**Background**

Several marine institutes run small research ships. Their inspection vehicles can film a reef but can't lift or cut anything, and full-size work vehicles need a bigger ship. They want a compact work-class ROV with a five-function arm. The first units must be diving next season.

**Goals**

- Work at 2,000 m in sea water, sealed to IP68.
- The arm lifts 50 kg at its jaw and reaches at least 0.8 m from its shoulder. It holds its load if the signal is lost.
- Hold position in a 1.5-knot current from ahead or abeam.
- Carry the institutes' own imaging sonar, two cameras, two lamps, two scaling lasers and range sounder. Crews rearrange these between cruises with hand tools.
- Bring back 300 N of samples in at least 30 litres of space, and 0.7 litres of water taken at depth.
- Float slightly, and level, when power is off.
- Keep cameras, lamps and data alive while propulsion is shut down.

**Constraints**

- Four vehicles a year. Build cost below US$350,000, instruments excluded.
- Stowed with the arm folded, it fits a bay 2.1 m long, 1.4 m wide and 1.3 m high.
- At most 550 kg in air, for the ships' deck gear.
- It is launched and recovered on its own 17 mm armoured tether. Allow three times its weight for swell.
- The tether brings two separate 1,200 V circuits (three cores and two cores), an earth and two optical fibres. The vehicle may draw 12.5 kW.
- The maker is a small marine engineering workshop. Its machines have three axes, and the volume pays for no moulds or casting patterns.

# The design

**What the sea and the ship ask**

- Depth: 2,000 m × 1,025 kg/m³ × 9.81 = 201 bar.
- Arm: 50 kg is 490 N at the jaw.
- Current: 1.5 knots is 0.77 m/s, or 305 Pa. On a side of 1.25 m² with a drag factor of 1.2, that is about 460 N.
- Lift: the rated mass is 406 kg. My fuller tally, with oil in every case and foam fit for the depth, is about 461 kg, still to be weighed. I size the lift for that and 300 N of samples: (461 × 9.81 + 300) × 3 = 14.5 kN.

**One pump or thirteen motors**

Six thrusters, five arm functions and a camera's pan and tilt need power. Electric drives waste less, but they mean thirteen sealed motors with their electronics, and geared joints with brakes. At four vehicles a year, that works against the price. I choose oil at 207 bar from one 11 kW motor and a 14 cm³ pump.

The pump gives 27 L/min at 207 bar, or 48 L/min at 118 bar. Six 3 cm³ thruster motors at 2,400 rpm take 43 L/min. The pump then holds about 130 bar, so each motor gets about 6 Nm instead of its rated 7.

**A frame that crews can rearrange**

A welded frame is stiff, but every new instrument needs a new bracket position. On screwed T-slot rails a clamped part slides to a new place, and the rails need only a saw, drill jigs, taps and a few counterbores. Only the skids are welded.

The tether pulls on a steel beam, two posts and a solid lift rail. If the side rails hang wholly on that lift rail, its worst section is at the post screws: 7.25 kN × 252 mm ÷ (29 × 40² ÷ 6 mm³) = 236 MPa, against a yield of 276 MPa. A slotted profile would lose section just there. Milled tongues enter the side rails' slots, so a slipping joint bears on metal before its screw does.

Above the tether beam, a link with crossed pins lets the tether swing 45° sideways and 64° fore and aft.

Ordinary closed-cell foam is lighter but crushes at 201 bar, so the float is syntactic foam. Most of it sits high, with lead below for trim.

**Holding against a side current**

I estimate 300 N from each thruster. A single sideways thruster would fall short of 460 N. Four at 45° give 4 × 300 × 0.707 = 850 N either ahead or sideways, less what the propellers lose in reverse. Two more, 20° from upright, handle depth: 2 × 300 × cos 20° = 564 N, against 490 N for a full load at the jaw, to be tested as the thrust is a guess. All six sit within the float's 980 mm width.

**An arm worked by rams**

Vane actuators are compact but leak internally, so a held load sinks. Rams with pilot check valves hold it. I accept vanes for the camera only.

| Function | Needed | Available at the worst angle |
|---|---|---|
| Shoulder, 15° down | 490 N × 0.77 m = 378 Nm, plus about 70 for the arm | 16.65 kN × 36.6 mm = 609 Nm |
| Elbow, fully open | 490 N × 0.59 m = 290 Nm, plus about 30 | 16.65 kN × 29.6 mm = 493 Nm |
| Yaw, hull heeled 15° | 490 N × 1.02 m × sin 15° = 129 Nm | 7.24 kN × 36.9 mm = 267 Nm at 120 bar |
| Wrist, load 100 mm off axis | 49 Nm | 80 Nm rated |
| Jaw | 490 N held by friction | 1.9 kN at each finger's tip, wide open; 770 N at a friction of 0.2 |

The rams have a 32 mm bore. A 25 mm bore would give the shoulder 10.16 kN × 36.6 mm = 372 Nm, less than the payload alone needs. The barrel's thinnest pressurised wall is 4 mm, at its spanner flats, and sees 94 MPa, against a yield of 205 MPa. A 16 mm pin takes 48 MPa in double shear across its tapped ends.

The wrist turns endlessly on two taper roller bearings. Its hoses end at the elbow block, and the jaw's oil crosses a rotary union on the wrist shaft. A bronze crosshead runs in grooves of the claw, so a load on one finger doesn't bend the piston rod.

**Keeping 201 bar out, or letting it in**

Motor, transformer and valve electronics lie in oil at sea pressure, so their cases can be light. A closed plate with a shaft seal keeps the motor's insulating oil apart from the pump's working oil.

Two spring-loaded reservoirs can supply 0.76 L; the three arm rods displace 0.07 L, and cold and pressure shrink an estimated 8 L of working oil by about 3%, or 0.24 L.

Of the housings made here, only the electronics bottle stays at surface pressure. Its 150 mm tube has a 13 mm wall: 2 × 20.1 × 75² ÷ (75² − 62²) = 127 MPa, where 6061-T6 yields at 276 MPa. At the drilled mouths the lid's spigot, 0.03 mm clear all round, props the wall along 14 of the screw holes' 18 mm; the rest is for the pressure test.

**Pieces, at four vehicles a year**

| Family | Material | Process and what it asks |
|---|---|---|
| Rails, posts, light bar | 6063-T6 profile | Sawn, drilled in jigs, a few counterbored; square ends except on the braces |
| Lift rail and posts; lift beam | 6061-T6; 316 | Sawn bar; tongues milled on rail and beam |
| Skids | 6061-T6 box, 50 × 3 mm | Mitred and welded; holes flood and vent them |
| Decks, basket, runners | HDPE | Routed; rounded inside corners |
| Float | Syntactic foam | Sawn or routed, sprayed |
| Arm plates, yoke, fingers, manifolds | 6061-T6 | Milled in a few set-ups |
| Ram barrels and ends | 316 | Turned; barrels honed |
| Rods, pins, wrist shaft | 420 stainless | Turned and ground; rods hard chromed |
| Bushes, crosshead, jaw links | Phosphor bronze | Turned or milled |
| Cases and bottle | 6061-T6 | Drawn tube turned, lids turned or milled |
| Thruster ducts | Acetal | Turned from tube; 24 a year repay no mould |
| Thruster brackets | 316 | Laser cut, one bend |
| Hose guide | PA12 | Printed, for its rounded mouths |

Motors, pump, valve banks, filter, camera actuators, propellers, connectors and instruments are bought.

**Hoses and wires**

Eleven 6 mm hoses serve the arm. Nine pass the shoulder; they hang in a loop under the deck and slide through a guide as the arm moves. Five go on over the elbow to the wrist. The tether's three cores feed the motor and its two cores a 1.5 kVA transformer, so instruments run with the pump stopped.

**Building and servicing it**

1. Screw the lower frame and decks together.
2. Fit the bench-built bottle, the posts, then the arm base, power unit and valve packs.
3. Add the camera head, skids, top frame, thrusters, transformer can and basket.
4. Hang the arm; fit the foam, tether and light bar.
5. Connect, fill, bleed and trim in water.

Once the bottle is off the deck, clear of the transformer can behind it, the electronics shelf slides out with its stern lid. The motor, pump and transformer cases each have fill, bleed and drain points. Sight holes show the reservoirs' level.

**Check against the brief**

| Target | Verdict |
|---|---|
| 2,000 m, IP68 | To be tested under pressure |
| 50 kg at the jaw | Missed with the arm stretched ahead, as the hull pitches too far (see below); joint torques met at the worst angles; the arm's structure to be proof loaded |
| Reach 0.8 m | Met: 0.95 m to the gripping point |
| Load held without signal | Valves centre and checks hold the rams; to be tested, as the wrist's motor can creep; if it lets a load turn, the wrist needs a brake, which isn't in the model yet |
| 1.5-knot current | To be tested; thrust is an estimate |
| Instruments, hand tools | Partly met: all are fitted and come off with hand tools; sonar, light-bar camera and sounder, which drilled holes would tie to one place, hang from M5 T-nuts in the front bar's lower slot, as the lamps do, and slide along it; but the head camera stays on its pan and tilt, which is screwed and piped to the port valve pack, and no other mount fits it: a 96 mm collar with a hanger for the front bar must still be drawn |
| 300 N, 30 L of samples | Space met: 37 L. Load to be tested: the front bearer sees at most 65 MPa with it all at the bow end, but the plastic floor hangs from four M6 screws and will sag, how far is to be worked out first |
| 0.7 L of water | Volume met: 76 mm bore × 186 mm stroke = 0.84 L; the arm's pull on the sampler's lanyard to be tested |
| Floats level | About 3 kg light by estimate; to be tested |
| Instruments live, propulsion off | Met by separate circuits |
| Four a year, US$350,000 | Not costed; served by sawn profiles, one pump and no moulds; parts and shop hours must be priced before release. Diving next season isn't shown either: delivery times must be set against it |
| Stowage bay | Met: about 1.8 × 1.2 × 1.1 m, within 2.1 × 1.4 × 1.3 m |
| 550 kg | 406 kg rated, about 461 kg estimated; to be weighed |
| Lift at three times weight | Missed so far: the lift rail holds by the sum above, but the bending of the side rails that hang on it is not worked out; it must be before any lift, and rails that fail the sum must become solid bar of the same height, which adds weight, as deck and arm base leave no room for a deeper profile; then the whole is to be proof loaded |
| Tether circuits | Met: each has its own cores |
| 12.5 kW | To be measured: the pump's limiter holds the motor to 29 Nm × 361 rad/s = 10.5 kW, or 11.6 kW drawn at an assumed 90%; the 500 W converter draws about 0.6 kW, which leaves 0.3 kW |

Trade-offs, and what stays open:

- With the arm stretched ahead, 50 kg pitches the hull by about 490 N × 1.7 m = 830 Nm. An estimated 150 mm between the centres of buoyancy and mass rights at most 680 Nm. Heavy lifts need a lifting line, or the arm folded in across the bow, where about 490 N × 0.69 m = 338 Nm still pitches the hull. Can the institutes work that way? If not, the hull needs more heave thrusters, fore and aft, and grows in size and price; as six thrusters already take 43 of the pump's 48 L/min, it also needs a larger pump and motor, and more than the 12.5 kW allowed.
- The arm has no position sensors. The pilot must keep it off the basket rim, and off the post's stay when yaw and shoulder are both at their ends.
- A stalled yaw ram twists the upper arm by an estimated 1.5°.
- 420 stainless can pit in sea water. Chrome, pin caps and zinc anodes slow this, and the pins need inspection.
- There is no oil cooler, so running on deck must be short. Out of the water, limits on the motor winding's thermistor and on a temperature sensor in the pump's oil, which lies behind the closed plate where the thermistor can't feel it, must stop the motor before the cases can burn a hand; both limits are to be found by test.
- The range sounder looks ahead and gives no height above the bottom.
- Each new instrument outfit needs fresh trim.

I haven't yet drawn any stronger side rails or any extra heave thrusters with their larger pump and motor into the model that follows. Both temperature limits, the side rails' sum, the pricing and the institutes' answer on heavy lifts all hold up its release.

design.py (build123d, millimetres) builds the pieces and their assembly, and ends with product, the parts list, where each made piece names the folder of its shop programs. Its other words: bodies: what moves as one, the first standing still; joins: how the copies of a body hold; joints: a tree, each at 0 in the pose drawn; stops: copies that meet at the end of a range; loops: pins that close a linkage; springs: their two ends; cables: drawn only; order: each copy with the way it comes from, and how far; show: about six seconds of the product at work; carries: the load of its use; yearly: how many are made in a year; spec: the ratings, loads, sizes and flows of such a product; drives: what moves each axis; tools: tool points with their payload; balances: it walks, flies, swims or balances. Part 1 of 7:

FILE: design.py
"""Compact hydraulic ROV with a five-function arm. The bow is -y, port is +x, the front posts stand at y = 0."""

import math
from collections import defaultdict
from functools import cache

from build123d import *


X, Y, Z = Vector(1, 0, 0), Vector(0, 1, 0), Vector(0, 0, 1)
ADD, CUT, KEEP = Mode.ADD, Mode.SUBTRACT, Mode.INTERSECT
SIDES = (1, -1)

# ---------------------------------------------------------------- standard sizes
CLEAR = {3: 3.4, 4: 4.5, 5: 5.5, 6: 6.6, 8: 9, 10: 11, 12: 13.5, 16: 17.5}  # ISO 273
PITCH = {3: 0.5, 4: 0.7, 5: 0.8, 6: 1, 8: 1.25, 10: 1.5, 12: 1.75, 14: 2, 16: 2}
CAP_HEAD = {3: 5.5, 4: 7, 5: 8.5, 6: 10, 8: 13, 10: 16, 12: 18, 16: 24}  # ISO 4762
BUTTON_HEAD = {4: 7.6, 5: 9.5, 6: 10.5, 8: 14}  # ISO 7380
SUNK_HEAD = 2.24  # ISO 10642, times the size
KEY = {3: 2, 4: 2.5, 5: 3, 6: 4, 8: 5, 10: 6, 12: 8, 16: 10}
LOCK_NUT = {5: (8, 4.4, 5.9), 6: (10, 5.2, 7), 8: (13, 6.8, 9.2), 10: (16, 8.4, 11.4), 12: (18, 10.8, 14.4), 16: (24, 14, 18.8)}  # flats, thread, height
WASHER = {5: (5.3, 10, 1), 6: (6.4, 12, 1.6), 8: (8.4, 16, 1.6), 10: (10.5, 20, 2)}  # ISO 7089
BEARINGS = {"6001": (12, 17.1, 28, 8), "6205": (25, 33.6, 52, 15), "32004": (20, 33, 42, 15), "32005": (25, 37, 47, 15)}  # bore, shoulder, outside, width
CUP_WIDTH, CUP_TAPER = 12, 2.5  # of the taper roller bearings
BALL_RIB = {"6205": 1.5}  # how far the balls reach into the outer race, where one floats
CORD, GROOVE_DEPTH, GROOVE_WIDTH = 2.5, 2, 3.4  # O-ring glands, squeezed 20%
SEAL_DEPTH, SEAL_WIDTH, SEAL_LIP = 3.75, 3.2, 0.5  # ISO 7425 housings for the seals of pistons and rods, and their squeeze
ROTARY_SEAL, GUIDE_RING = (3, 3.2), (1.5, 4)  # depth and width of their housings
PORT_RING, PORT_SEAT = (5, 1.5), (8.1, 1.2)  # the O-ring where an oilway crosses a joint, and its counterbore
EXPANDERS = {5: (5.1, 5.5), 8: (8.1, 8.5)}  # ball expander plugs for cross-drillings: their bore, and their length down to its step
LEAD_IN = 0.5
PLAY = 0.06  # of a running fit, off the shaft
TIGHT = 0.04  # of a press fit, on the shaft
BEARING_GRIP, BEARING_SLIP = 0.02, 0.02  # an N7 housing for a bearing, and a G7 one in which it floats
PORT, PORT_DEPTH, OILWAY = 8, 12, 5  # ISO 9974 ports M8 x 1, for 37 degree flare adapters
MAIN_PORT, MAIN_PORT_DEPTH, MAIN_WAY = 16, 18, 11  # ISO 9974 ports M16 x 1.5, for the pump's whole flow
ADAPTER_LENGTH, ELBOW_HEIGHT, ELBOW_REACH = 32, 7, 22
MAIN_ELBOW_HEIGHT, MAIN_ELBOW_REACH, PROBE_LENGTH = 13, 30, 28
SOCKET, SOCKET_LENGTH, BIG_SOCKET, BIG_SOCKET_LENGTH, SOCKET_KNEE = 12, 42, 24, 60, 42  # bulkhead connectors M12 x 1.5, and M24 x 1.5 for 1200 V
FINE = {PORT: 1, SOCKET: 1.5, MAIN_PORT: 1.5, BIG_SOCKET: 1.5}  # ISO 261 pitches of ports and connectors
DISC_ANODE, DISC_ANODE_SEAT = (30, 10), 5  # on each housing that plastic parts from the frame

# ---------------------------------------------------------------- frame
RAIL, BAR = 40, 25  # T-slot profiles of the 40 and 25 series
SLOTS = {RAIL: (8, 4, 20, 6.5, 12.5), BAR: (6.4, 2.2, 14, 3.8, 8)}  # mouth, lip, width inside, depth of its wall, depth of its floor
END_BORE = {RAIL: (6.8, 8, 27), BAR: (5, 6, 24)}  # core, thread, its length
T_NUT = {RAIL: (6, 16, 9, 7, 20), BAR: (5, 11.5, 8, 4.4, 14)}  # thread, width above and below, thickness, length
SIDE_X, RAIL_Z, STERN_Y = 415, 276, 1275
DECK = 12
RAIL_BOTTOM, RAIL_TOP = RAIL_Z - RAIL / 2, RAIL_Z + RAIL / 2
DECK_Z = RAIL_TOP + DECK
BOW_Y = {1: -45, -1: -40}  # where the side rails begin
CROSS_Y = (420, 660, 960, 1200)
LIFT_Y, LIFT_POST_X, LIFT_POST, LIFT_SCREW = CROSS_Y[1], 145, (50, 40), 10
TONGUE, TONGUE_THICK, RAIL_WASHER = 5, {"rail": 7.4, "beam": 6.6}, (8.4, 21, 4)  # lift rail and lift beam reach into the slots of the rails
BEAM_SCREW_HOLE = 10  # ISO 273 coarse: the screw has more room than the tongue, whose height the sawn posts set
STUB_Y = {1: -25, -1: 95}  # the short cross rails at the bow
INNER_X = 235
POST_Y = (0, 1250)
POST_SCREW_SEAT, DECK_WINDOW_ROUND = 14, 3.5
FOAM_Z, HEIGHT = 678, 965
CAP, CAP_WIDTH, CAP_PITCH = 12, 56, 14
TOP_X, TOP_Z, TOP_BOW_Y = 235, FOAM_Z + RAIL / 2, -35  # the upper rails lie in grooves of the foam
FOOT, FOOT_REACH, FOOT_HEIGHT, FOOT_HOLE = 6, 22, 45, 15
STAY_X, STAY_Z = SIDE_X - BAR / 2 - FOOT_HOLE, 520
HOOP_D, HOOP_Y, HOOP_REACH, HOOP_RADIUS, HOOP_TAIL = 12, (185, 475), 165, 90, 38
ANODE_X, ANODE = 160, (110, 28, 20)

# corners of the decks: x, y, radius
DECK_OUTLINE = {
    1: [(205, -90, 15), (484, -90, 30), (484, 60, 60), (464, 110, 60), (464, 645, 20), (495, 680, 20), (495, STERN_Y + 5, 20),
        (0.5, STERN_Y + 5), (0.5, 400), (315, 400, 15), (315, 85, 15), (205, 85, 15)],
    -1: [(-378, -56, 8), (-378, 48, 10), (-205, 100, 15), (-205, 400, 15), (-0.5, 400), (-0.5, STERN_Y + 5), (-442, STERN_Y + 5, 20),
         (-446, 805, 20), (-382, 775, 10), (-382, 722, 10), (-430, 655, 30), (-468, 510, 25), (-412, 415, 15), (-420, 292, 15),
         (-466, 242, 20), (-486, -56, 32)],
}
DECK_SCREWS = {
    1: [(269, STUB_Y[1]), (365, STUB_Y[1]), (SIDE_X, 480), (SIDE_X, 1090), (200, CROSS_Y[0]), (150, CROSS_Y[3])],
    -1: [(-SIDE_X, 140), (-SIDE_X, 530), (-SIDE_X, 1000), (-INNER_X, 200), (-260, CROSS_Y[0]), (-170, CROSS_Y[2])],
}

# ---------------------------------------------------------------- skids, ballast, basket
TUBE, TUBE_WALL, RUNNER, RUNNER_SEAT = 50, 3, 28, 12
SKID_SLEEVE = 12
FLOOD_HOLE, FLOOD_Z, VENT_Z = 13, -7, {"long": 110, "short": 32}  # the sea fills the skids; along a leg from the middle of its mitre
SKID_Y, LEG_LEAN = (60, 1130), 17
SKID_Z = RUNNER + TUBE / 2
SKID_FOOT, SKID_FOOT_PITCH, STUB_FOOT_PITCH = 6, 48, 37
RUNNER_BOLTS_Y, STRUT_Y = (210, 980), 585
BALLAST_Y, BALLAST_D, BALLAST, BALLAST_GAP = (215, 1010), 144, 28, 12
TRIM_X = 300  # the cross rails take further discs; one at the starboard stern trims this outfit
PANEL = 12
BASKET_X, BASKET_Y, BASKET_Z = (-203, 290), (-108, 330), (42, 238)
TRAY_X = (-325, 322)
LATTICE_PITCH, LATTICE_WINDOW, LATTICE_BORDER = 92, 62, 28
PANEL_SCREWS_Z, LASHING_HOLES = (30, 98, 166), (30, 55)
BEARER, BEARER_Y, BEARER_SCREWS_X = 25, (150, 280), (-270, 40, 305)
STRIP, STRIP_X, STRIP_Y, STRIP_SCREWS_Y = 12, -290, (-96, 110), (-40, 80)

# ---------------------------------------------------------------- foam and lift point
FOAM_WIDTH, FOAM_ROUND = 980, 20
FOAM_Y = {"front": (-35, 560), "rear": (760, STERN_Y)}
FOAM_ROD_Y = {"front": 400, "rear": 880}
NOTCH_WIDTH, NOTCH_Y, NOTCH_ROUND = 380, 165, 42
STERN_SLOPE = (285, 122)  # length and fall of the chamfer
FOAM_WELL, FOAM_WELL_DEPTH, FOAM_HOLE = 54, 26, 20
MIDDLE_FOAM, MIDDLE_WELL, MIDDLE_RODS = (566, 98), (236, 54), 50  # each half, its share of the well round the bail, and its rods from the beam
DECK_FOAM, DECK_FOAM_BEVEL, DECK_FOAM_Y, DECK_FOAM_SCREWS = (750, 193, 127), (205, 67), (542, 810), 150
UPPER_FOAM, UPPER_FOAM_Y = (2 * TOP_X + RAIL, 180, 128), 505
PORT_FOAM, PORT_FOAM_AT, PORT_FOAM_SCREWS = (160, 344, 148), (260, 776), 80
BAIL, BAIL_BOLTS_X, BAIL_EYE, BAIL_RIM = 8, 80, 227, 40  # the bail holds the tether's pin above the foam
LIFT_LINK, LIFT_EYE, LIFT_TANG, LIFT_HEEL, LINK_STOP, LINK_STOP_D, LINK_SLEEVE = 49, 22, 20, 40, 45, 20, (16.2, 22)
CLEVIS, TETHER_CONE, TETHER_D, RESTRICTOR = 18, ((27, 110), (13, 165)), 17, (135, 300)
LINK_SWING = math.degrees(math.acos((LIFT_EYE + LINK_STOP_D / 2) / LINK_STOP))  # to each side, until the link's heel meets its stop
RIM_EDGE = Vector(RAIL / 2, LIFT_LINK - math.sqrt(BAIL_RIM**2 - (LIFT_TANG / 2 + 0.5) ** 2))  # aft of the tether's pin, and below it
TETHER_SWING = RIM_EDGE.get_angle(X) + math.degrees(math.acos(CLEVIS / RIM_EDGE.length))  # fore and aft, until the clevis lies on the bail

# ---------------------------------------------------------------- thrusters
DUCT_D, DUCT_BORE, DUCT_LENGTH, DUCT_SCREWS = 170, 140, 60, 78
SPIDER, SPIDER_BEND, SPIDER_HUB, SPIDER_ARM, SPIDER_STEM = 8, 12, 62, 12, 50
POD_D, POD_LENGTH, POD_SCREWS, POD_RING = 60, 32, 22, 29
MOTOR_LENGTH, MOTOR_PORT, MOTOR_BOSS, MOTOR_DRAIN = 80, 14, 16, 15
PROP_SHAFT, PROP_Z = 12, (10, 42)
PROP_SHOULDER, CIRCLIP_GROOVE = 14, (11.5, 1.1)  # a shoulder and a DIN 471 groove locate the 6001 on the shaft
CIRCLIP, CIRCLIP_BACK, CIRCLIP_LUG, CIRCLIP_EYE, CIRCLIP_GAP = 1, 1.8, 3.3, 1.7, 2  # DIN 471 12 x 1
LEVEL_X, LEVEL_Y, LEVEL_Z, LEVEL_ANGLE = 379, (347, 1015), 574, 45  # middle of the duct's mouth
LEVEL_FOOT = (LEVEL_X - TOP_X) / math.sin(math.radians(LEVEL_ANGLE))
LEVEL_PITCH = 10
HEAVE_X, HEAVE_Z, HEAVE_TILT, HEAVE_PITCH = 390, 640, 20, 19

# ---------------------------------------------------------------- power unit and transformer can
CASE_D, CASE_BORE, CASE_PLATE, CASE_SIDE, CASE_RECESS, CASE_RODS = 200, 180, 24, 220, 3, 92
CASE_RING = 187  # bore of the face O-rings
REGISTER, REGISTER_LENGTH = 198, 6  # turned on both ends of each tube, to centre it in the plates
POWER_Y, POWER_MID, POWER_LENGTH = CROSS_Y[3], 295, CROSS_Y[3] - LIFT_Y  # the motor lies aft, against the weight of arm and light bar
POWER_Z, POWER_FEET = DECK_Z + CASE_SIDE / 2, 60
STATOR_Z, STATOR_GRIP, WINDING, ROTOR_D, ROTOR_BORE = (75, 225), 0.08, 35, 103, 34
STATOR_LOCK, STATOR_LOCK_DEPTH, STATOR_EARTH = 8, 6, (22, -83)
WAVE_SPRING = (42, 51, 2)  # bore, outside, fitted height
PUMP_FLANGE, PUMP_SCREWS, PUMP_SHAFT, PUMP_OUTLET, PUMP_SPIGOT, PUMP_DOWEL = 130, 55, 20, (-30, 0), 20, (8, 20)
OUTLET_SEAT, OUTLET_GROOVE = 8.5, 4  # the depth of the spigot's seat in the end plate, and of the middle of its groove
OUTLET_BACKUP = (PUMP_SPIGOT - 2 * GROOVE_DEPTH, PUMP_SPIGOT, 1.4)  # ISO 3601-4, on the chamber's side of the outlet's O-ring
DIAMOND_HEAD = (7.96, 1.5, 5.6)  # of the pin that clocks the pump: over its lands, their width, and across its relief
MAIN_PORTS = {"pressure": PUMP_OUTLET, "relief": (-24, 62), "middle return": (-62, 35), "port return": (-62, -35)}
POWER_PORTS = {"wrist": (35, 60), "starboard bow": (62, -42), "port bow": (-20, -55)}  # the motors' case drains, beside the pump
MIDDLE_PLATE, MOTOR_SEAL, STATOR_GROOVE = 34, (22, 35, 7), (12, 4)  # the plate and its seal keep the motor's oil apart from the pump's
TOP_PORTS = {"port stern": -22, "port heave": 0, "starboard heave": 22, "starboard stern": 44}  # and in the top edge of the middle plate
GALLERY, RESERVOIR_WAY = 78, -55  # the radius at which they open beside the pump; x and y at which the reservoirs do
BLEED_AT, SUMP_AT = (0, -85), (0, 85)  # in each end plate: a plug at the top lets the air out, one at the bottom the water
POWER_SERVICE, MOTOR_FILL, MOTOR_HOSE = {"Case relief": (20, -20), "Fill coupling": (25, 22)}, (-62, -10), (18, -56)
POWER_SOCKET, POWER_EARTH, POWER_ANODE = (70, -30, -CASE_PLATE / 2), (45, -58), (-60, 40)
MOTOR_PROBE, HEAT_SOCKET = (24, 79), (-45, -55)  # the water probe, and the connector of the winding's thermistor
MOTOR_PLUG, MOTOR_PLUG_AT, MOTOR_PLUG_SCREWS, MOTOR_PLUG_FOOT = (20, 34, 18), (58, 26), 22, 3
SENSOR_BLOCK, SENSOR_BLOCK_AT, SENSOR_BLOCK_SCREWS, SENSOR_LEADS = (24, 124, 20), (-142, 1100), 70, [14 * k for k in (-3, -2, -1, 0, 1, 2, 3, -4)]
CAN_AT, CAN_TURN, CAN_LENGTH, CAN_FEET = (-280, 1170), -90, 140, 60  # to starboard, against the weight of the port pack and the ballast
CAN_SOCKETS = {"tether": (-40, -45), "motor": (-55, 10), "bottle": (-20, 55)}
CAN_PORTS, CAN_EARTH = {"compensator": ((55, 25), Y), "port": ((45, -35), X), "middle": ((20, 55), Y), "motor": ((2, 76), Y)}, (0, -45)  # places, and the way of each hose
CAN_SERVICE, CAN_ANODE = {"Port plug": (28, -5), "Case relief": (22, -72), "Fill coupling": (-8, -76)}, (-8, 0)
CAN_SUMP, CAN_SUMP_Z = 81, -2  # a well at each side of the base, for the water probe and the drain plug
TOOTHED_WASHER, EARTH_TAB, EARTH_BARREL_D, EARTH_BARREL = 0.6, 0.8, 3.6, (8, 15)
TRANSFORMER, JUNCTION_X, JUNCTION = (168, 96), (-70, -30), 14

# ---------------------------------------------------------------- electronics bottle
BOTTLE_D, BOTTLE_BORE, BOTTLE_X, BOTTLE_Y, BOTTLE_Z = 150, 126, -290, (285, 855), DECK_Z + 95
STAND, STAND_WIDTH, STAND_FEET, STAND_SETBACK = 25, 166, {"bow": 24, "stern": 40}, 5
LID, LID_SPIGOT, LID_SCREWS = 22, 14, 69
BOTTLE_LENGTH = BOTTLE_Y[1] - BOTTLE_Y[0] - STAND - 2 * LID
LID_SOCKETS = [(-46, -19), (-46, 19), (-19, 46), (19, 46), (46, 19), (46, -19)]  # a finger passes between their sleeves
DEPTH_PORT, BOTTLE_ANODE = (0, 4), (0, -48)
SHELF, SHELF_WIDTH, SHELF_LENGTH, SHELF_Y, SHELF_SCREWS = 3, 104, 440, -26, (22, -44)
CONTROL_BOARD, CONTROL_AT, STANDOFF = (90, 150), 120, 8
CONTROL_HOLES = [(x, y) for x in (-40, 40) for y in (-70, 0, 70)]
CONTROL_PLUGS = {"24 V": (-26, -67.5), "Multiplexer": (18, -68), "Valve bus": (38, 58), "Depth sensor": (38, 14), "Leak probe": (38, -12),
                 "Instruments": (0, 69), "Oil sensors": (38, 44)}  # first pins
OUTPUT_PLUGS = [(-23.5 + 13 * k, 68) for k in (0, 1, 3, 4)]
TERMINAL, HEADER = (5.08, 5.5, 4), (2.5, 7)  # pitch, reach and height of a terminal's mouth; pitch and height of a keyed header
LEAK_PROBE, LEAK_PROBE_Y = (20, 7, 3), -47
MODULES = {"Fibre multiplexer": (255, (80, 90, 30)), "Power converter": (370, (84, 120, 42))}  # place along the shelf, size
HEAT_SADDLE, HEAT_SADDLE_AT, HEAT_SADDLE_SCREWS, HEAT_SADDLE_SEAT = 50, 35, 15, 8  # under the converter
BOARD = 1.6

# ---------------------------------------------------------------- valve packs, filter, compensators
MANIFOLD = (100, 352, 87)
PACK_AT = {"port": (380, 221, 0), "middle": (-25, 440, -90)}  # x, y, turn
PACK_FEET = [(-20, -130), (-20, 130)]
POCKET, POCKET_DEPTH, POCKET_Z = (270, 59), 22, 43.5
COVER, GASKET, COVER_SCREWS_Y, COVER_SCREWS_Z = 6, 1.5, [47.5 * k for k in range(-3, 4)], (7, 80)
POCKET_BLEED, PACK_ANODE = (38, 70), (-25, 40)
DRIVER_BOARD, BOSS = (210, 54), 4
DRIVER_HOLES = [(x, y) for x in (-100, -43, 26, 100) for y in (-22, 22)]  # between the oilways
DRIVER_PLUG, COIL_PLUGS = (94, 4), [(-92 + 9.2 * k, 13) for k in range(14)]  # first pins
LOOM_AT = (39, 64)  # where the coils' leads leave the manifold
SECTIONS, SECTION, VALVE_X, VALVE_WIDTH, VALVE_HEIGHT, VALVE_Y = 12, 23, 37, 34, 88, -20
VALVE_FEED_X, VALVE_FOOT_X, VALVE_SCREWS_Y = 22.5, 11, (-45, 25, 95)
WORK_Y = [VALVE_Y + SECTION * (k - 1.5) for k in range(7)]  # the sections in use
WORK_PORTS = [(y + step, z) for y in WORK_Y for step, z in ((-5, 28), (5, 58))]
SUPPLY_PORTS = [(-28, 28), (2, 58)]  # return, pressure
TEST_POINT, GAUGE_UNION, GAUGE_PIPE = (48, -169, 40), 8, 3  # the mouth of a bank's test point, and the steel pipe from it to the bow gauge
PLUG_PORTS = [(-30, 22), (-30, 50)]
FILTER_AT, FILTER_HEAD, FILTER_FEET = (462, 850), (56, 70, 88), 22
ISOLATOR_AT, ISOLATOR_D, ISOLATOR_SADDLE = (443, 622, DECK_Z + 32), 30, (25, 58)
COMP_D, COMP_BORE, COMP_END, COMP_RISE, COMP_PISTON, COMP_STEM, COMP_SCREW, COMP_ANODE = 90, 78, 24, 70, 20, 44, 10, (0, 22)
COMP_PLAY = 0.75  # off the acetal piston, which grows when it is warm and wet
COMP_MOUTH = (80, 14)  # the wider bore, in which the O-rings pass the screw holes, and its depth
COMP_AT = [("Compensator", 449, 1022), ("Reservoir", 335, 980), ("Reservoir", 238, 980)]
COMPS = {"Compensator": (190, 62, 35), "Reservoir": (280, 125, 80)}  # length, stroke, and how far it is filled
SIGHT_HOLE, SIGHT_PITCH, LEVEL_MAGNET, LEVEL_SENSOR = 9, 14, (20, 10), (14, 10, 3)  # the sensor's width, height and feet
COMP_SPRINGS = {"Compensator": (4.5, 60, 7, 165), "Reservoir": (5, 70, 10, 280)}  # wire, outside, coils, free length: 0.3 to 0.8 bar over the sea

# ---------------------------------------------------------------- camera head
TILT_BOX, TILT_BOX_AT, TILT_SCREWS = (64, 115, 95), (-14, -118), (25, 50)  # on the port manifold
TILT_Z, TILT_FLANGE, TILT_BOLTS = 466, 14, 14
TILT_ARM, TILT_ARM_WIDTH, PAN_REACH = 12, 64, 240
PAN_D, PAN_HEIGHT, PAN_SCREWS = 62, 52, 24
HEAD_D, HEAD_LENGTH, HEAD_DROP, HEAD_COLLAR, HEAD_BACK = 96, 170, 76, 36, 55
GAUGE_D, GAUGE_Z = 60, 435
GAUGE_PORT = (GAUGE_D / 2 + 4, 0, 11)  # of the bow gauge, behind the post

# ---------------------------------------------------------------- light bar
BAR_X, BAR_Z = 443, 903.5  # inside of the side ties; middle of the top rails
BAR_Y = (-232.5, -52.5)
LOW_BAR_Z, LOW_BAR_SPACER = FOAM_Z + 6 + BAR / 2, 6
TIES_X = (35, 310)
BRACE_X, BRACE_TOP_Y, BRACE_FOOT_Z, LINK_Z = BAR_X - BAR / 2, -230, 566, 600
BRACE_LEAN = math.degrees(math.atan2(-BAR - BRACE_TOP_Y, BAR_Z - BAR / 2 - BRACE_FOOT_Z))
GUSSET, LINK, LINK_HEIGHT, SLOT_WASHER = 4, 6, 26, 3
HANGER_WEB, UPRIGHT_HOLES_Z = 12, (740, 815, 862)  # what the screws of sonar and camera clamp under the front bar
CABLE_TIE, LOW_BAR_TIES_X, REAR_BAR_TIES_X = (1.2, 4.8), (-255, -207, -135, 182, 368), (-380, 400)
LAMPS_X, LAMP_Z, LAMP_PITCH, LAMP_D = (-305, 357), 830, 35, 112
STIRRUP, STIRRUP_WIDTH, STIRRUP_PITCH = 3, 24, 36
SONAR_X, SONAR_Z, SONAR_D, SONAR_NECK, SONAR_SCREWS, SONAR_HANGERS = -114, 808, 148, 90, 42, 61
CAMERA_X, CAMERA_AT, CAMERA_PITCH, CAMERA_D, CAMERA_COLLAR = 47, (-232.5, 786), 30, 72, 28
CAMERA_HANGER = 20
ALTIMETER_X, ALTIMETER_Z, ALTIMETER_D, ALTIMETER_PITCH = 243, 797, 88, 14
SPLITTER_X, SPLITTER = 0, (250, 30, 25)
POLE_D, POLE_WALL, POLE_X, POLE_Y, POLE_Z = 32, 3, (-610, 560), -150, 950
POLE_BLOCK, POLE_BLOCK_PITCH = (64, 68), 24
LASERS_X, LASER_D, LASER_DROP, LASER_PITCH, LASER_MOUNT = (-536, 536), 56, 64, 28, (72, 44)
SPLINT_X = (-610, -472)
SAMPLER_D, SAMPLER_BORE, SAMPLER_X, SAMPLER_BANDS = 86, 76, (-346, 70), (-200, 56)
SAMPLER_Z = BAR_Z + BAR / 2 + SAMPLER_D / 2
SAMPLER_PLUG, SAMPLER_PISTON, SAMPLER_GUIDE, SAMPLER_ROD, SAMPLER_PORT = 8, 28, 14, (8, 585), 78
SAMPLER_LEAD_IN, SAMPLER_TAPER = 4, math.tan(math.radians(15))  # ISO 3601-2, for the piston's O-ring, at both ends of the tube
SAMPLER_STOP, SAMPLER_STOP_WALL = (10.2, 180), 1  # a sleeve on the rod ends the stroke short of the lanyard's eye: 0.84 l
FAIRLEAD, FERRULE = 4, (5, 12, 16)  # the plate; bore, seat and flange of its eye
BAND, BAND_WIDTH = 0.8, 13
TRIGGER_Y, TRIGGER_Z, TRIGGER_ARM, TRIGGER_TIES_Z = -186, 585, 80, (640, 700)
HOOK = (16, 30, (38, 32), 18)  # thread, shank, reach and fall of the tip, radius

# ---------------------------------------------------------------- arm
YAW_AT, YAW, SHOULDER, ELBOW, ROLL = (-410, -29), 50, 75, -124, -38
YAW_RANGE, SHOULDER_RANGE, ELBOW_RANGE, JAW_ANGLE = (-15 - YAW, 90 - YAW), (-90, 10), (-36, 74), 28
BASE_PLATE, BASE_Z, BASE_LUG = 15, 100, 26
BASE_INSIDE = (BASE_Z + BASE_PLATE, RAIL_BOTTOM - BASE_PLATE)
BASE_BOLTS = [(-SIDE_X, 60), (-SIDE_X, 240), (-INNER_X, 150), (-INNER_X, 250)]
BASE_BLOCK, BASE_WALLS = ((-418, -340), (50, 215)), (12, 20, 26)  # its extent; its side wall, end walls and flanges
BASE_SCREWS = [(x, y) for x in (-408, -350) for y in (85, 140, 200)]
ANCHOR_AT, ANCHOR_SCREWS, YAW_RAM_Z = (-465, 294), [(-13, -14), (13, -14), (-13, 26), (13, 26)], 168
KEEPER_OFFSET = 17
YOKE_WIDTH, YOKE_COLUMN, LUG, LUG_RADIUS, FORK = 72, 25, 11, 15, 50
SHOULDER_AT, SHOULDER_ROD_AT = (65, 174), (123, 139)  # out from the yaw axis, and up
YAW_LEVER, YAW_LEVER_ANGLE = 65.5, -127.5
UPPER_ARM, SIDE_PLATE, UPPER_GAP, SIDE_COVER = 404, 10, 76, 3
ELBOW_RAM_AT, SHOULDER_RAM_AT, HOSE_POST_AT = (63, -94), (326, 59), (361, -74)  # along the upper arm, and back
COVER_SCREWS, WEB_SCREWS = [(321, 27), (319, 2), (317, -23), (116, 12), (126, -42)], [(160, -44), (186, -38)]
WEB_DOWELS, WEB_DOWEL = [(228, -23), (300, 3), (366, 25)], (16, 90)  # through the web into both side plates, which it joins against twisting
CHEEK, FOREARM_OFFSET, ELBOW_ROD_AT, CHEEK_PIN_AT = 11, 154, (65, 55), (25, 47)  # along the forearm, and up
CHEEK_SCREWS = [(41, 77), (66, 102), (92, 104), (90, 134)]
CHEEK_DOWELS, CHEEK_DOWEL = [(51, 87), (90, 119)], (12, 65)  # through the block into both cheeks; they alone bear the ram's stall
CONE_DOWEL = (9, 7)  # length in the block and in the cone
BLOCK_FACE = (72, 102)
PIN, BIG_PIN, BUSH_WALL, BUSH_FLANGE, PIN_CAP = 16, 20, 2, 1.8, 5
ROD_PIN_LENGTH, SHOULDER_BUSH = 64, 20
PIN_SLEEVE, FOOT_BORE, FOOT_RADIUS, ROD_EYE_WIDTH = 24, 27, 18, 40
ARM_ANODE = (122, -14)  # inside each side plate
HOSE_CLIP, CLIP_WALL, CLIP_WIDTH, CLIP_TAB, CLIP_REACH = 25, 1.5, 15, 2, 28  # DIN 3016, round nine hoses
CLIP_RISE = HOSE_CLIP / 2 + CLIP_WALL
HOSE_CLIPS_X, TRUNK_AT = (70, 0), (CROSS_Y[0] - CLIP_REACH, RAIL_BOTTOM - CLIP_RISE)  # under the first cross rail
ARM_CLIP_AT = Vector(WEB_SCREWS[1][0], WEB_SCREWS[1][1] - CLIP_REACH, UPPER_GAP / 2 + SIDE_PLATE + SIDE_COVER + CLIP_RISE)
GUIDE_D, GUIDE_BORE, GUIDE_WIDTH, GUIDE_FOOT, GUIDE_SCREWS = 40, 28, 20, 8, (-28, -44)  # the hoses slide through it
GUIDE_AT = Vector(BASE_BLOCK[0][0] - GUIDE_D / 2, 180, BASE_INSIDE[1] - GUIDE_D / 2 - 1)

# the rams: 32 bore, 16 rod
RAM_BORE, RAM_ROD, RAM_TUBE, RAM_CAP, RAM_THREAD, RAM_SPIGOT = 32, 16, 42, 48, 36, 21
RAM_BASE, RAM_HEAD, RAM_NOSE, RAM_PISTON, RAM_EYE, EYE_WIDTH, ROD_THREAD = (16, 34), 20, 14, 18, 26, 20, 12
RAMS = {"Short": (270, 106), "Long": (298, 135)}  # length shut, stroke
RAM_FLAT, RAM_PORTS = 22.5, (25, 9)
BANJO_ANGLE, HOSE_WAY = 40, (RAM_CAP + UPPER_GAP) / 4  # the elbow ram's hoses slant off its ports into the gap between ram and side plate
BACKUP_RING, BACKUP_SCARF = (RAM_BORE - 2 * GROOVE_DEPTH, RAM_BORE, 1.4), (30, 0.2)  # ISO 3601-4, on the sea's side of each end's O-ring
ROD_END, ROD_RING = (2.5, 14.5), (9, 1.8)  # relief and length of a rod's threaded end; the O-ring in the relief
ROD_FLATS, BARREL_FLATS = (14, 8), (40, (24, 40))  # across the flats; their length behind the eye, outside the wiper, and their place on a barrel
SPANNER_HOLE, PISTON_HOLES, GLAND_HOLES = (4.2, 5), 10.5, 17.5  # for a pin spanner

# the wrist, along the forearm from the elbow
CONE, CONE_RADII, CONE_SPIGOT, FACETS = (102, 178, 185, 201), (30, 50), 40, 6
BLOCK_PORTS = [(9, 15), (-9, -15), (9, -15), (-9, 15), (0, 0)]  # jaw shut and open, wrist left and right, drain
JAW_WAYS, MOTOR_WAYS = [(27.5, 0), (-27.5, 0)], [(0, -22), (0, 22)]  # all four cross one face
CONE_SCREWS, CONE_DOWELS, WRIST_DOWELS = [(20, 0), (-20, 0)], [(0, 19.5), (0, -19.5)], [(0, 31), (0, -31)]
WRIST_TIES, TIE_SEAT_Z, DRAIN_ANGLE, DRAIN_AT = [(x, y) for x in (26, -26) for y in (15, -15)], 156, 52, (0, 18)
MOTOR_VALVE, WRIST_DRIVE = (30, 26), (15, 16)  # the motor's valve boss; flats and length of the hexagon that it drives
WRIST_TUBE, WRIST_TUBE_D, HOUSING_END = (235, 350), 72, 262
HOUSING_SCREWS_Z, GUARD_Z, HOUSING_RING = (190.5, 254), 343, 71  # the O-ring fills its gland, and is stretched over the tube
WRIST_BEARINGS_Z, UNION_D, UNION_WAYS_Z, UNION_SEALS_Z = (247, 323), 24, (282, 298), (274, 290, 306)
FLANGE_Z, FLANGE_D, FLANGE_SCREWS, SHAFT_WAYS, JAW_WAY = (352, 360), 70, 27, 6, 21
SLANT_WAY, SLANT_ANGLE, SLANT_SPOT = 2.5, 42, (3.5, 2)  # the oilway out to the flange's face, and the spot face that its drill starts on
COLLAR_D, COLLAR_Z, JAW_BORE, JAW_ROD, JAW_PISTON, JAW_RING = 84, (354, 398), 25, 16, 12, 26
JAW_LAND, JAW_PORT = 2.2, (7, 10)  # on each side of the piston's seal; the oilway starts so far behind the bore's end, and leans
JAW_PIVOT, JAW_SLOT, JAW_FORK, JAW_NOSE, JAW_SLOT_Z = 512, 40, 60, 25, 415
FINGER, FINGER_STEP, FINGER_PIN_AT, FINGER_BOLTS = 9.5, 10, (52, -2), [(41, 61), (31, 80)]  # across and along, from the pivot
CROSSHEAD_PIN_AT, CROSSHEAD, CLAW_PIN = (45, -67), 12, 12
CROSSHEAD_Z, CROSSHEAD_NOSE = (-5, 43), 28  # its back and its nose, from its pins; the nose's width
SLIDEWAY, SLIDEWAY_RUN_OUT, SLIDE_START = (14, 4), 10, 5.5  # a groove inside each cheek of the fork, and where the crosshead's tongues begin
WRIST_PLUG_SUNK, JAW_PLUG_SUNK = 0.5, 2  # the expander plugs, below the mouths of their bores


def turn(point, angle):
    """A point of the plane, turned about the origin."""
    c, s = math.cos(math.radians(angle)), math.sin(math.radians(angle))
    return point[0] * c - point[1] * s, point[0] * s + point[1] * c


def ring(radius, count, first=0):
    return [turn((radius, 0), first + 360 * k / count) for k in range(count)]


def corners(x, y):
    return [(i * x, j * y) for i in SIDES for j in SIDES]


JAW_LINK = math.dist(FINGER_PIN_AT, CROSSHEAD_PIN_AT)
OPEN_PIN = turn(FINGER_PIN_AT, -JAW_ANGLE)
JAW_STROKE = round(CROSSHEAD_PIN_AT[1] - OPEN_PIN[1] + math.sqrt(JAW_LINK**2 - (OPEN_PIN[0] - CROSSHEAD_PIN_AT[0]) ** 2), 1)
JAW_BORE_END = FLANGE_Z[1] + JAW_PISTON + JAW_STROKE

# ---------------------------------------------------------------- materials and finishes
ALLOY, PROFILE, SHEET, STAINLESS = "aluminium 6061-T6", "aluminium 6063-T6", "aluminium 5052-H32", "stainless steel 316"
HARD_STAINLESS = "stainless steel 420"
ACETAL, POLYTHENE = "acetal (POM)", "HDPE"
BLACK, ANODISED, SILVER, STEEL = "#141416 paint", "#141416 anodised", "aluminium", "stainless steel"
BLACK_PLASTIC, RED, WHITE, RUBBER = "#1b1b1d plastic", "#e8381f plastic", "#ecebe4 plastic", "black rubber"

pieces = {}


def made(name, material, finish, **words):
    """Lists a piece that the shop makes."""
    def listed(make):
        pieces[name] = {"folder": make.__name__.removeprefix("make_"), "material": material, "finish": finish, **words}
        return cache(make)
    return listed


def bought(name, what, finish=None, **words):
    """Lists a piece that is bought."""
    def listed(make):
        pieces[name] = {"bought": what, **({"finish": finish} if finish else {}), **words}
        return cache(make)
    return listed


def thread(d, start, way, length, male=False, pitch=None):
    return {"male": male, "d": d, "pitch": pitch or PITCH[d], "from": list(start), "to": list(Vector(start) + way * length)}


def stud_end(d, length):
    """The fine thread of a fitting, below the face that it seals on."""
    return [thread(d, (0, 0, 0), -Z, length, True, FINE[d])]


# ================================================================ sketches and features


def spot(at=(0, 0, 0), up=Z, across=None):
    """A place whose z points along up."""
    return Location(Plane(Vector(at), x_dir=across, z_dir=up))


def upright(at, way, up=Z):
    """A place whose z points along way and whose y points up."""
    return spot(at, way, up.cross(way))


def level(points, z):
    return [(x, y, z) for x, y in points]


def outline(points):
    """A closed sketch through corners (x, y) or (x, y, radius); a negative radius is a chamfer."""
    ends = []
    for before, here, after in zip(points[-1:] + points[:-1], points, points[1:] + points[:1]):
        corner, radius = Vector(here[:2]), here[2] if len(here) > 2 else 0
        back, on = (Vector(before[:2]) - corner).normalized(), (Vector(after[:2]) - corner).normalized()
        reach = radius / math.tan(math.radians(back.get_angle(on) / 2)) if radius > 0 else -radius
        ends.append((corner + back * reach, corner + on * reach, -back if radius > 0 else None))
    with BuildSketch() as sketch:
        with BuildLine():
            for (start, end, heading), following in zip(ends, ends[1:] + ends[:1]):
                if heading is not None:
                    TangentArc(start, end, tangent=heading)
                elif start != end:
                    Line(start, end)
                if end != following[0]:
                    Line(end, following[0])
        make_face()
    return sketch.sketch


def belt(circles):
    """The sketch that a taut belt draws anticlockwise round circles (x, y, radius); it passes inside those of negative radius."""
    runs = []
    for (x0, y0, r0), (x1, y1, r1) in zip(circles, circles[1:] + circles[:1]):
        angle = math.atan2(y1 - y0, x1 - x0) - math.asin((r1 - r0) / math.hypot(x1 - x0, y1 - y0))
        out = Vector(math.sin(angle), -math.cos(angle))
        runs.append((Vector(x0, y0) + out * r0, Vector(x1, y1) + out * r1))
    with BuildSketch() as sketch:
        with BuildLine():
            for (start, end), following in zip(runs, runs[1:] + runs[:1]):
                Line(start, end)
                if end != following[0]:
                    TangentArc(end, following[0], tangent=(end - start).normalized())
        make_face()
    return sketch.sketch


def oblong(xs, ys, radius=0):
    return outline([(xs[0], ys[0], radius), (xs[1], ys[0], radius), (xs[1], ys[1], radius), (xs[0], ys[1], radius)])


def about(width, middle=0):
    return middle - width / 2, middle + width / 2


def slab(sketch, span, plane=Plane.XY, mode=ADD):
    """Extrudes a sketch between two heights over a plane."""
    extrude(plane.offset(span[0]) * sketch, amount=span[1] - span[0], dir=plane.z_dir, mode=mode)


def lathe(profile, mode=ADD):
    """Revolves a profile of (radius, z) about z."""
    revolve(Plane.XZ * outline(profile), Axis.Z, mode=mode)


def block(xs, ys, zs, mode=ADD):
    with Locations((min(xs), min(ys), min(zs))):
        Box(abs(xs[1] - xs[0]), abs(ys[1] - ys[0]), abs(zs[1] - zs[0]), align=Align.MIN, mode=mode)


def bosses(d, points, way, length, mode=ADD):
    with Locations(*[spot(p, way) for p in points]):
        Cylinder(d / 2, length, align=(Align.CENTER, Align.CENTER, Align.MIN), mode=mode)


def holes(d, points, way, depth):
    """Holes from points along way. One of a thread's own size is tapped."""
    bosses(d, points, way, depth, CUT)


def ports(d, points, way, depth):
    """Holes with the fine thread of a port or a connector."""
    bosses(d, points, way, depth, CUT)


def countersinks(d, points, way, depth):
    with Locations(*[spot(p, way) for p in points]):
        Cone(d / 2, d / 2 - depth, depth, align=(Align.CENTER, Align.CENTER, Align.MIN), mode=CUT)


def sunk_holes(size, points, way, depth):
    holes(CLEAR[size], points, way, depth)
    countersinks(SUNK_HEAD * size, points, way, (SUNK_HEAD * size - CLEAR[size]) / 2)


def bored_holes(size, points, way, depth, seat):
    holes(CLEAR[size], points, way, depth)
    holes(CAP_HEAD[size] + 1, points, way, seat)


def seats(d, points, way, depth, through=True):
    """Reamed or bored holes with a lead-in at each mouth."""
    holes(d, points, way, depth)
    countersinks(d + 2 * LEAD_IN, points, way, LEAD_IN)
    if through:
        countersinks(d + 2 * LEAD_IN, [Vector(p) + way * depth for p in points], -way, LEAD_IN)


def oilway(start, end, d=OILWAY):
    holes(d - 0.2, [start], (Vector(end) - Vector(start)).normalized(), math.dist(start, end))


def port_seats(points, way):
    holes(PORT_SEAT[0], points, way, PORT_SEAT[1])


def hexagon(flats, span, mode=ADD, sides=6):
    with BuildSketch() as sketch:
        RegularPolygon(flats / 2, sides, major_radius=False)
    slab(sketch.sketch, span, mode=mode)


def sleeve(bore, outside, span, edge=LEAD_IN):
    """The profile of a plain ring or pin with broken edges."""
    inner = [(bore / 2, span[1], -edge), (bore / 2, span[0], -edge)] if bore else [(0, span[1]), (0, span[0])]
    return [(outside / 2, span[0], -edge), (outside / 2, span[1], -edge), *inner]


def groove(radius, root, middle, way=1, width=GROOVE_WIDTH):
    """The corners of a seal's groove in a profile that runs along +z, or along -z."""
    near, far = about(width * way, middle)
    return [(radius, near), (root, near), (root, far), (radius, far)]


ACROSS = {"X": Plane.YZ, "Y": Plane.ZX, "Z": Plane.XY}


def t_slot(size, cells=(1, 1)):
    """The section of a T-slot profile, one or two cells wide and high."""
    mouth, lip, inside, wall, floor = SLOTS[size]
    half = [(mouth / 2, 0), (mouth / 2, lip), (inside / 2, lip), (inside / 2, wall), (inside / 2 - floor + wall, floor)]
    slot = outline([(x, size / 2 - y) for x, y in half + [(-x, y) for x, y in half[::-1]]])
    with BuildSketch() as sketch:
        RectangleRounded(size * cells[0], size * cells[1], size / 10)
        for x, y in end_bores(size, cells):
            for angle in (0, 90, 180, 270):
                out = turn((0, 1), angle)
                if x * out[0] + y * out[1] > -1:
                    add(Pos(x, y) * Rot(0, 0, angle) * slot, mode=CUT)
            with Locations((x, y)):
                Circle(END_BORE[size][0] / 2, mode=CUT)
        if max(cells) > 1:
            void = [(-3.5, 10), (-3.5, 7.5), (-8, 3), (-8, -3), (-3.5, -7.5), (-3.5, -10)]
            add(Rot(0, 0, 90 * (cells[1] > 1)) * outline(void + [(-x, -y) for x, y in void]), mode=CUT)
    return sketch.sketch


def end_bores(size, cells):
    return [(size * (i - (cells[0] - 1) / 2), size * (j - (cells[1] - 1) / 2)) for i in range(cells[0]) for j in range(cells[1])]


def rail(size, axis, span, cells=(1, 1), tapped=(True, True)):
    """A length of T-slot profile. Its ends are tapped, and deburred by hand with a brush before anodising."""
    plane = ACROSS[axis]
    slab(t_slot(size, cells), span, plane)
    for end, way, wanted in zip(span, SIDES, tapped):
        if wanted:
            mouths = [plane.from_local_coords((x, y, end)) for x, y in end_bores(size, cells)]
            holes(END_BORE[size][1], mouths, plane.z_dir * way, END_BORE[size][2])


def mitre(at, way):
    """Saws off all that lies beyond a point."""
    split(bisect_by=Plane(Vector(at), z_dir=way), keep=Keep.BOTTOM)


def lean(angle):
    """The direction that leans from z toward y."""
    return Vector(0, math.sin(math.radians(angle)), math.cos(math.radians(angle)))


# ================================================================ standard parts


@cache
def make_screw(head, d, length):
    tip, r = [(0, -length), (d / 2, -length, -0.4)], d / 2
    with BuildPart() as part:
        if head == "Cap":
            top = d
            lathe([*tip, (r, 0), (CAP_HEAD[d] / 2, 0), (CAP_HEAD[d] / 2, top, -d / 10), (0, top)])
        elif head == "Button":
            top, rim = 0.55 * d, BUTTON_HEAD[d] / 2
            lathe([*tip, (r, 0), (rim, 0), (rim, 0.2 * top), (0.7 * rim, top, 0.5 * d), (0, top)])
        else:
            top = 0
            lathe([*tip, (r, r - SUNK_HEAD * r), (SUNK_HEAD * r, 0), (0, 0)] if head == "Sunk" else [*tip, (r, 0), (0, 0)])
        if head != "Stud":
            hexagon(KEY[d] * {"Cap": 1.25, "Set": 0.75}.get(head, 1), (top - 0.45 * d, top), CUT)
    return part.part


@cache
def make_lock_nut(d):
    flats, body, height = LOCK_NUT[d]
    with BuildPart() as part:
        hexagon(flats, (0, body))
        bosses(0.94 * flats, [(0, 0, body)], Z, height - body)
        holes(d, [(0, 0, 0)], Z, height)
    return part.part


@cache
def make_o_ring(bore, cord=CORD):
    with BuildPart() as part:
        Torus((bore + cord) / 2, cord / 2)
    return part.part


@cache
def make_ring(bore, outside, width):
    """A bearing's ring, a seal or a washer, standing on z = 0."""
    with BuildPart() as part:
        lathe(sleeve(bore, outside, (0, width), 0))
    return part.part


@cache
def make_race(number, which):
    """Where an outer race floats, the balls hold it lengthwise; they are drawn as a rib of the inner one."""
    bore, shoulder, outside, width = BEARINGS[number]
    if number not in BALL_RIB:
        return make_ring(bore, shoulder, width) if which == "inner" else make_ring(shoulder + 0.2, outside, width)
    r, wide, rib = shoulder / 2, shoulder / 2 + 0.1, BALL_RIB[number]
    with BuildPart() as part:
        if which == "inner":
            lathe([(bore / 2, 0), (r, 0), *groove(r, r + rib, width / 2, 1, width / 2), (r, width), (bore / 2, width)])
        else:
            lathe([(outside / 2, 0), (outside / 2, width), (wide, width), *groove(wide, wide + rib, width / 2, -1, width / 2 + 0.2), (wide, 0)])
    return part.part


@cache
def make_taper_race(number, which):
    """The cup's back lies at z = 0, and the cone's at the bearing's width."""
    bore, shoulder, outside, width = BEARINGS[number]
    r = shoulder / 2
    with BuildPart() as part:
        if which == "inner":
            lathe([(bore / 2, 0), (r, 0), (r + CUP_TAPER, CUP_WIDTH), (r, width), (bore / 2, width)])
        else:
            lathe([(r + 0.1, 0), (outside / 2, 0), (outside / 2, CUP_WIDTH), (r + CUP_TAPER + 0.1, CUP_WIDTH)])
    return part.part


@cache
def make_t_nut(size):
    """Its origin lies in the face of the profile, and its length along x."""
    d, wide, narrow, thick, length = T_NUT[size]
    lip = SLOTS[size][1]
    half = [(wide / 2, -lip), (wide / 2, -lip - thick + (wide - narrow) / 2 + 0.5), (narrow / 2 - 0.5, -lip - thick)]
    with BuildPart() as part:
        slab(outline(half + [(-y, z) for y, z in half[::-1]]), about(length), Plane.YZ)
        holes(d, [(0, 0, 0)], -Z, lip + thick)
    return part.part


for size, (d, _, _, thick, _) in T_NUT.items():
    pieces[f"T-nut {size}"] = {"bought": f"T-slot nut M{d} for the {size} series, A4", "finish": STEEL, "material": STAINLESS,
                               "threads": [thread(d, (0, 0, -SLOTS[size][1]), -Z, thick)]}
for number, (bore, _, outside, width) in BEARINGS.items():
    for which in ("inner", "outer"):
        taper = {"bought": f"taper roller bearing {number} X, {bore}x{outside}x{width}", "finish": "steel", "material": "bearing steel 100Cr6"}
        pieces[f"Bearing {number} {which}"] = taper if number.startswith("3") else {"bought": f"BEARING {number}"}
for name, what in {"Thruster seal": "pressure shaft seal 12x22x7, 10 bar,", "Wrist seal": "pressure shaft seal 35x47x7, 10 bar,",
                   "Motor seal": "two-way shaft seal {}x{}x{}, with two sprung lips,".format(*MOTOR_SEAL), "Wiper": "rod wiper 16x22x4"}.items():
    pieces[name] = {"bought": what + " NBR", "finish": RUBBER, "material": "rubber NBR"}

SEALS = {  # what it is; bore, outside and width of its housing
    "Ram piston seal": ("double-acting piston seal", RAM_BORE - 2 * SEAL_DEPTH, RAM_BORE, SEAL_WIDTH),
    "Jaw piston seal": ("double-acting piston seal", JAW_BORE - 2 * SEAL_DEPTH, JAW_BORE, SEAL_WIDTH),
    "Rod seal": ("rod seal", RAM_ROD, RAM_ROD + 2 * SEAL_DEPTH, SEAL_WIDTH),
    "Rod guide": ("split rod guide ring", RAM_ROD, RAM_ROD + 2 * GUIDE_RING[0], GUIDE_RING[1]),
    "Union seal": ("double-acting rotary seal", UNION_D, UNION_D + 2 * ROTARY_SEAL[0], ROTARY_SEAL[1]),
}
for name, (what, bore, outside, width) in SEALS.items():
    pieces[name] = {"bought": f"{what} {bore:g}x{outside:g}x{width:g}, hard polyurethane, 350 bar over a 0.3 mm gap", "finish": "#2a62b8 plastic", "material": "TPU"}
pieces["Wave spring"] = {"bought": "wave spring 42x51 for a 52 mm bearing, 3.5 mm free, 300 N at 2 mm", "finish": "steel", "material": "spring steel", "grams": 4}
pieces["Sealing washer"] = {"bought": "bonded sealing washer 6.7x10x1, A4 with an NBR lip", "finish": STEEL, "material": STAINLESS}
for d in WASHER:
    pieces[f"Washer M{d}"] = {"bought": f"ISO7089 M{d}", "finish": STEEL, "material": STAINLESS}


@cache
def make_seal(name):
    """It is drawn free, with its lip standing into the face that it runs on."""
    what, bore, outside, width = SEALS[name]
    lip = 2 * SEAL_LIP * ("seal" in what)
    bore, outside = (bore, outside + lip) if "piston" in what else (bore - lip, outside)
    with BuildPart() as part:
        lathe(sleeve(bore, outside, about(width - 0.6), 0.8 if lip else 0.2))
    return part.part


@bought("Hose adapter", "hose end, M8x1 port with its own seal to 37 degree flare, 350 bar", STEEL, material=STAINLESS, threads=stud_end(PORT, 8))
def make_hose_adapter():
    with BuildPart() as part:
        lathe([(2, -8), (PORT / 2, -8, -0.4), (PORT / 2, 0), (4.5, 0), (4.5, 17), (5.5, 17), (5.5, ADAPTER_LENGTH, -0.5), (2, ADAPTER_LENGTH)])
        for span in ((0, 5), (8, 15)):
            hexagon(12, span)
        holes(4, [(0, 0, 0)], Z, 15)
    return part.part


pieces["Restrictor"] = {**pieces["Hose adapter"], "bought": pieces["Hose adapter"]["bought"] + ", with a screened multi-stage restrictor, 0.03 l/min at 100 bar either way"}


@bought("Main adapter", "hose end, M16x1.5 port with its own seal to 37 degree flare, 350 bar", STEEL, material=STAINLESS, threads=stud_end(MAIN_PORT, 12))
def make_main_adapter():
    with BuildPart() as part:
        lathe([(5, -12), (MAIN_PORT / 2, -12, -0.5), (MAIN_PORT / 2, 0), (8.5, 0), (8.5, 17), (10, 17), (10, ADAPTER_LENGTH, -0.5), (5, ADAPTER_LENGTH)])
        for span in ((0, 5), (8, 15)):
            hexagon(22, span)
        holes(10, [(0, 0, 0)], Z, 15)
    return part.part


@bought("Hose elbow", "banjo hose end, M8x1 port with its own seals, 350 bar", STEEL, material=STAINLESS, threads=stud_end(PORT, 8))
def make_hose_elbow():
    with BuildPart() as part:
        lathe([(0, -8), (PORT / 2, -8, -0.4), (PORT / 2, 0), (6.5, 0), (6.5, 12.5, -1), (0, 12.5)])
        bosses(9, [(0, 0, ELBOW_HEIGHT)], X, ELBOW_REACH)
        holes(4, [(0, 0, -8)], Z, 9 + ELBOW_HEIGHT)
        holes(3.6, [(0, 0, ELBOW_HEIGHT)], X, ELBOW_REACH)
    return part.part


@bought("Main elbow", "banjo hose end, M16x1.5 port with its own seals, 10 mm bore", STEEL, material=STAINLESS, threads=stud_end(MAIN_PORT, 12))
def make_main_elbow():
    with BuildPart() as part:
        lathe([(0, -12), (MAIN_PORT / 2, -12, -0.5), (MAIN_PORT / 2, 0), (12, 0), (12, 24, -1), (0, 24)])
        bosses(18, [(0, 0, MAIN_ELBOW_HEIGHT)], X, MAIN_ELBOW_REACH)
        holes(MAIN_WAY, [(0, 0, -12)], Z, 18 + MAIN_ELBOW_HEIGHT)
        holes(10, [(0, 0, MAIN_ELBOW_HEIGHT)], X, MAIN_ELBOW_REACH)
    return part.part


@bought("Water probe", "water-in-oil contact probe M12x1.5 with face seal and moulded lead, 600 bar", BLACK_PLASTIC, grams=35, threads=stud_end(SOCKET, 12))
def make_water_probe():
    with BuildPart() as part:
        lathe([(0, -24), (2, -24), (2, -12), (SOCKET / 2, -12, -0.5), (SOCKET / 2, 0), (7, 0), (7, 16), (4, PROBE_LENGTH), (0, PROBE_LENGTH)])
        hexagon(17, (0, 6))
    return part.part


pieces["Oil sensor"] = {**pieces["Water probe"], "bought": "oil temperature probe M12x1.5 with face seal and moulded lead, 600 bar"}


@bought("Port plug", "plug DIN 908 M8x1 with its own seal, 350 bar", STEEL, material=STAINLESS, threads=stud_end(PORT, 8))
def make_port_plug():
    with BuildPart() as part:
        lathe([(0, -8), (PORT / 2, -8, -0.4), (PORT / 2, 0), (6, 0), (6, 4, -0.6), (0, 4)])
        hexagon(4, (-1, 4), CUT)
    return part.part


@cache
def make_expander(d):
    """Drawn as set: its ball has spread the grooved sleeve into the wall of the bore."""
    bore, length = EXPANDERS[d]
    with BuildPart() as part:
        lathe(sleeve(0, bore + TIGHT, (-length, 0), 0.2))
        holes(0.7 * d, [(0, 0, 0)], -Z, 1)
    return part.part


for d in EXPANDERS:
    pieces[f"Expander {d}"] = {"bought": f"ball expander sealing plug {d} mm, stainless, 350 bar", "finish": STEEL, "material": STAINLESS}


@bought("Case relief", "subsea relief valve 1.5 bar, M8x1 with its own seal", STEEL, material=STAINLESS, threads=stud_end(PORT, 8))
def make_case_relief():
    with BuildPart() as part:
        lathe([(0, -8), (PORT / 2, -8, -0.4), (PORT / 2, 0), (6.5, 0), (6.5, 26, -1.5), (0, 26)])
        hexagon(14, (0, 6))
        holes(2.5, [(-7, 0, 18)], X, 14)
    return part.part


@bought("Fill coupling", "self-sealing quick coupling nipple ISO 7241, M8x1 with its own seal", STEEL, material=STAINLESS, threads=stud_end(PORT, 8))
def make_fill_coupling():
    with BuildPart() as part:
        lathe([(0, -8), (PORT / 2, -8, -0.4), (PORT / 2, 0), (6, 0), (6, 16), (4.8, 17.5), (6, 19), (6, 21), (4.5, 22), (4.5, 30, -0.8), (0, 30)])
        hexagon(14, (0, 9))
    return part.part


@bought("Connector", "subsea bulkhead connector M12x1.5 with keyed plug and face seal, 600 bar, 300 V, insert to suit its cable", BLACK_PLASTIC, grams=45,
        threads=stud_end(SOCKET, 12))
def make_connector():
    with BuildPart() as part:
        lathe([(0, -12), (SOCKET / 2, -12, -0.5), (SOCKET / 2, 0), (7, 0), (7, 9), (9.5, 9), (9.5, 26, -1), (7, 26), (5, SOCKET_LENGTH), (0, SOCKET_LENGTH)])
        hexagon(17, (0, 6))
    return part.part


@bought("Power connector", "subsea bulkhead connector M24x1.5 with keyed plug and face seal, 600 bar, four contacts 3 kV 15 A", BLACK_PLASTIC, grams=260,
        threads=stud_end(BIG_SOCKET, 12))
def make_power_connector():
    r = BIG_SOCKET / 2
    with BuildPart() as part:
        lathe([(0, -12), (r, -12, -0.5), (r, 0), (14, 0), (14, 12), (17, 12), (17, 38, -1.5), (13, 38), (8, BIG_SOCKET_LENGTH), (0, BIG_SOCKET_LENGTH)])
        hexagon(32, (0, 8))
    return part.part


@bought("Motor connector", pieces["Power connector"]["bought"].replace("keyed plug", "keyed right-angle plug"), BLACK_PLASTIC, grams=280, threads=stud_end(BIG_SOCKET, 12))
def make_motor_connector():
    r = BIG_SOCKET / 2
    with BuildPart() as part:
        lathe([(0, -12), (r, -12, -0.5), (r, 0), (14, 0), (14, 12), (17, 12), (17, BIG_SOCKET_LENGTH, 8), (0, BIG_SOCKET_LENGTH)])
        hexagon(32, (0, 8))
        bosses(18, [(0, 0, SOCKET_KNEE)], X, SOCKET_KNEE)
    return part.part


pieces["Tether connector"] = {**pieces["Power connector"], "bought": pieces["Power connector"]["bought"].replace("four contacts", "six contacts") + " and two fibres"}


@bought("Disc anode", "zinc disc anode 30 mm", "zinc", material="zinc")
def make_disc_anode():
    d, height = DISC_ANODE
    with BuildPart() as part:
        lathe([(0, 0), (d / 2, 0), (d / 2, height, 4), (0, height)])
        bored_holes(5, [(0, 0, height)], -Z, height, height - DISC_ANODE_SEAT)
    return part.part


def anode_hole(at, way):
    holes(5, [at], way, 10)


# ================================================================ frame


def post_holes(points):
    """Screws come up through a rail into a post, which stands on it in a window of the deck."""
    bored_holes(6, level(points, -RAIL / 2), Z, RAIL, POST_SCREW_SEAT)


def post_bores(x, y, along=Y):
    return [(x + along.X * s * BAR / 2, y + along.Y * s * BAR / 2) for s in SIDES]


LIFT_SCREWS = [p for s in SIDES for p in post_bores(s * LIFT_POST_X, 0, X)]


def side_rail(side):
    rail(RAIL, "Y", (BOW_Y[side], STERN_Y), tapped=(False, False))
    holes(CLEAR[8], [(-RAIL / 2, y, 0) for y in (*CROSS_Y, STUB_Y[side])], X, RAIL)
    holes(CLEAR[8], [(0, STRUT_Y, RAIL / 2)], -Z, RAIL)
    post_holes([p for y in POST_Y for p in post_bores(0, y)])


@made("Port rail", PROFILE, SILVER)
def make_port_rail():
    with BuildPart() as part:
        side_rail(1)
        holes(10, [(0, y, -RAIL / 2) for y in BALLAST_Y], Z, RAIL)
    return part.part


@made("Starboard rail", PROFILE, SILVER)
def make_starboard_rail():
    with BuildPart() as part:
        side_rail(-1)
        holes(CLEAR[10], [(0, y, RAIL / 2) for x, y in BASE_BOLTS if x == -SIDE_X], -Z, RAIL)
        holes(CLEAR[HOOP_D], [(-RAIL / 2, y, 0) for y in HOOP_Y], X, RAIL)
    return part.part


CROSS_SPAN = about(2 * SIDE_X - RAIL)


@made("Cross rail", PROFILE, SILVER)
def make_cross_rail():
    with BuildPart() as part:
        rail(RAIL, "X", CROSS_SPAN)
        holes(CLEAR[8], [(s * POWER_FEET, 0, RAIL / 2) for s in SIDES], -Z, RAIL)
        holes(CLEAR[8], [(-INNER_X, -RAIL / 2, 0)], Y, RAIL)
        holes(10, [(s * TRIM_X, 0, -RAIL / 2) for s in SIDES], Z, RAIL)
    return part.part
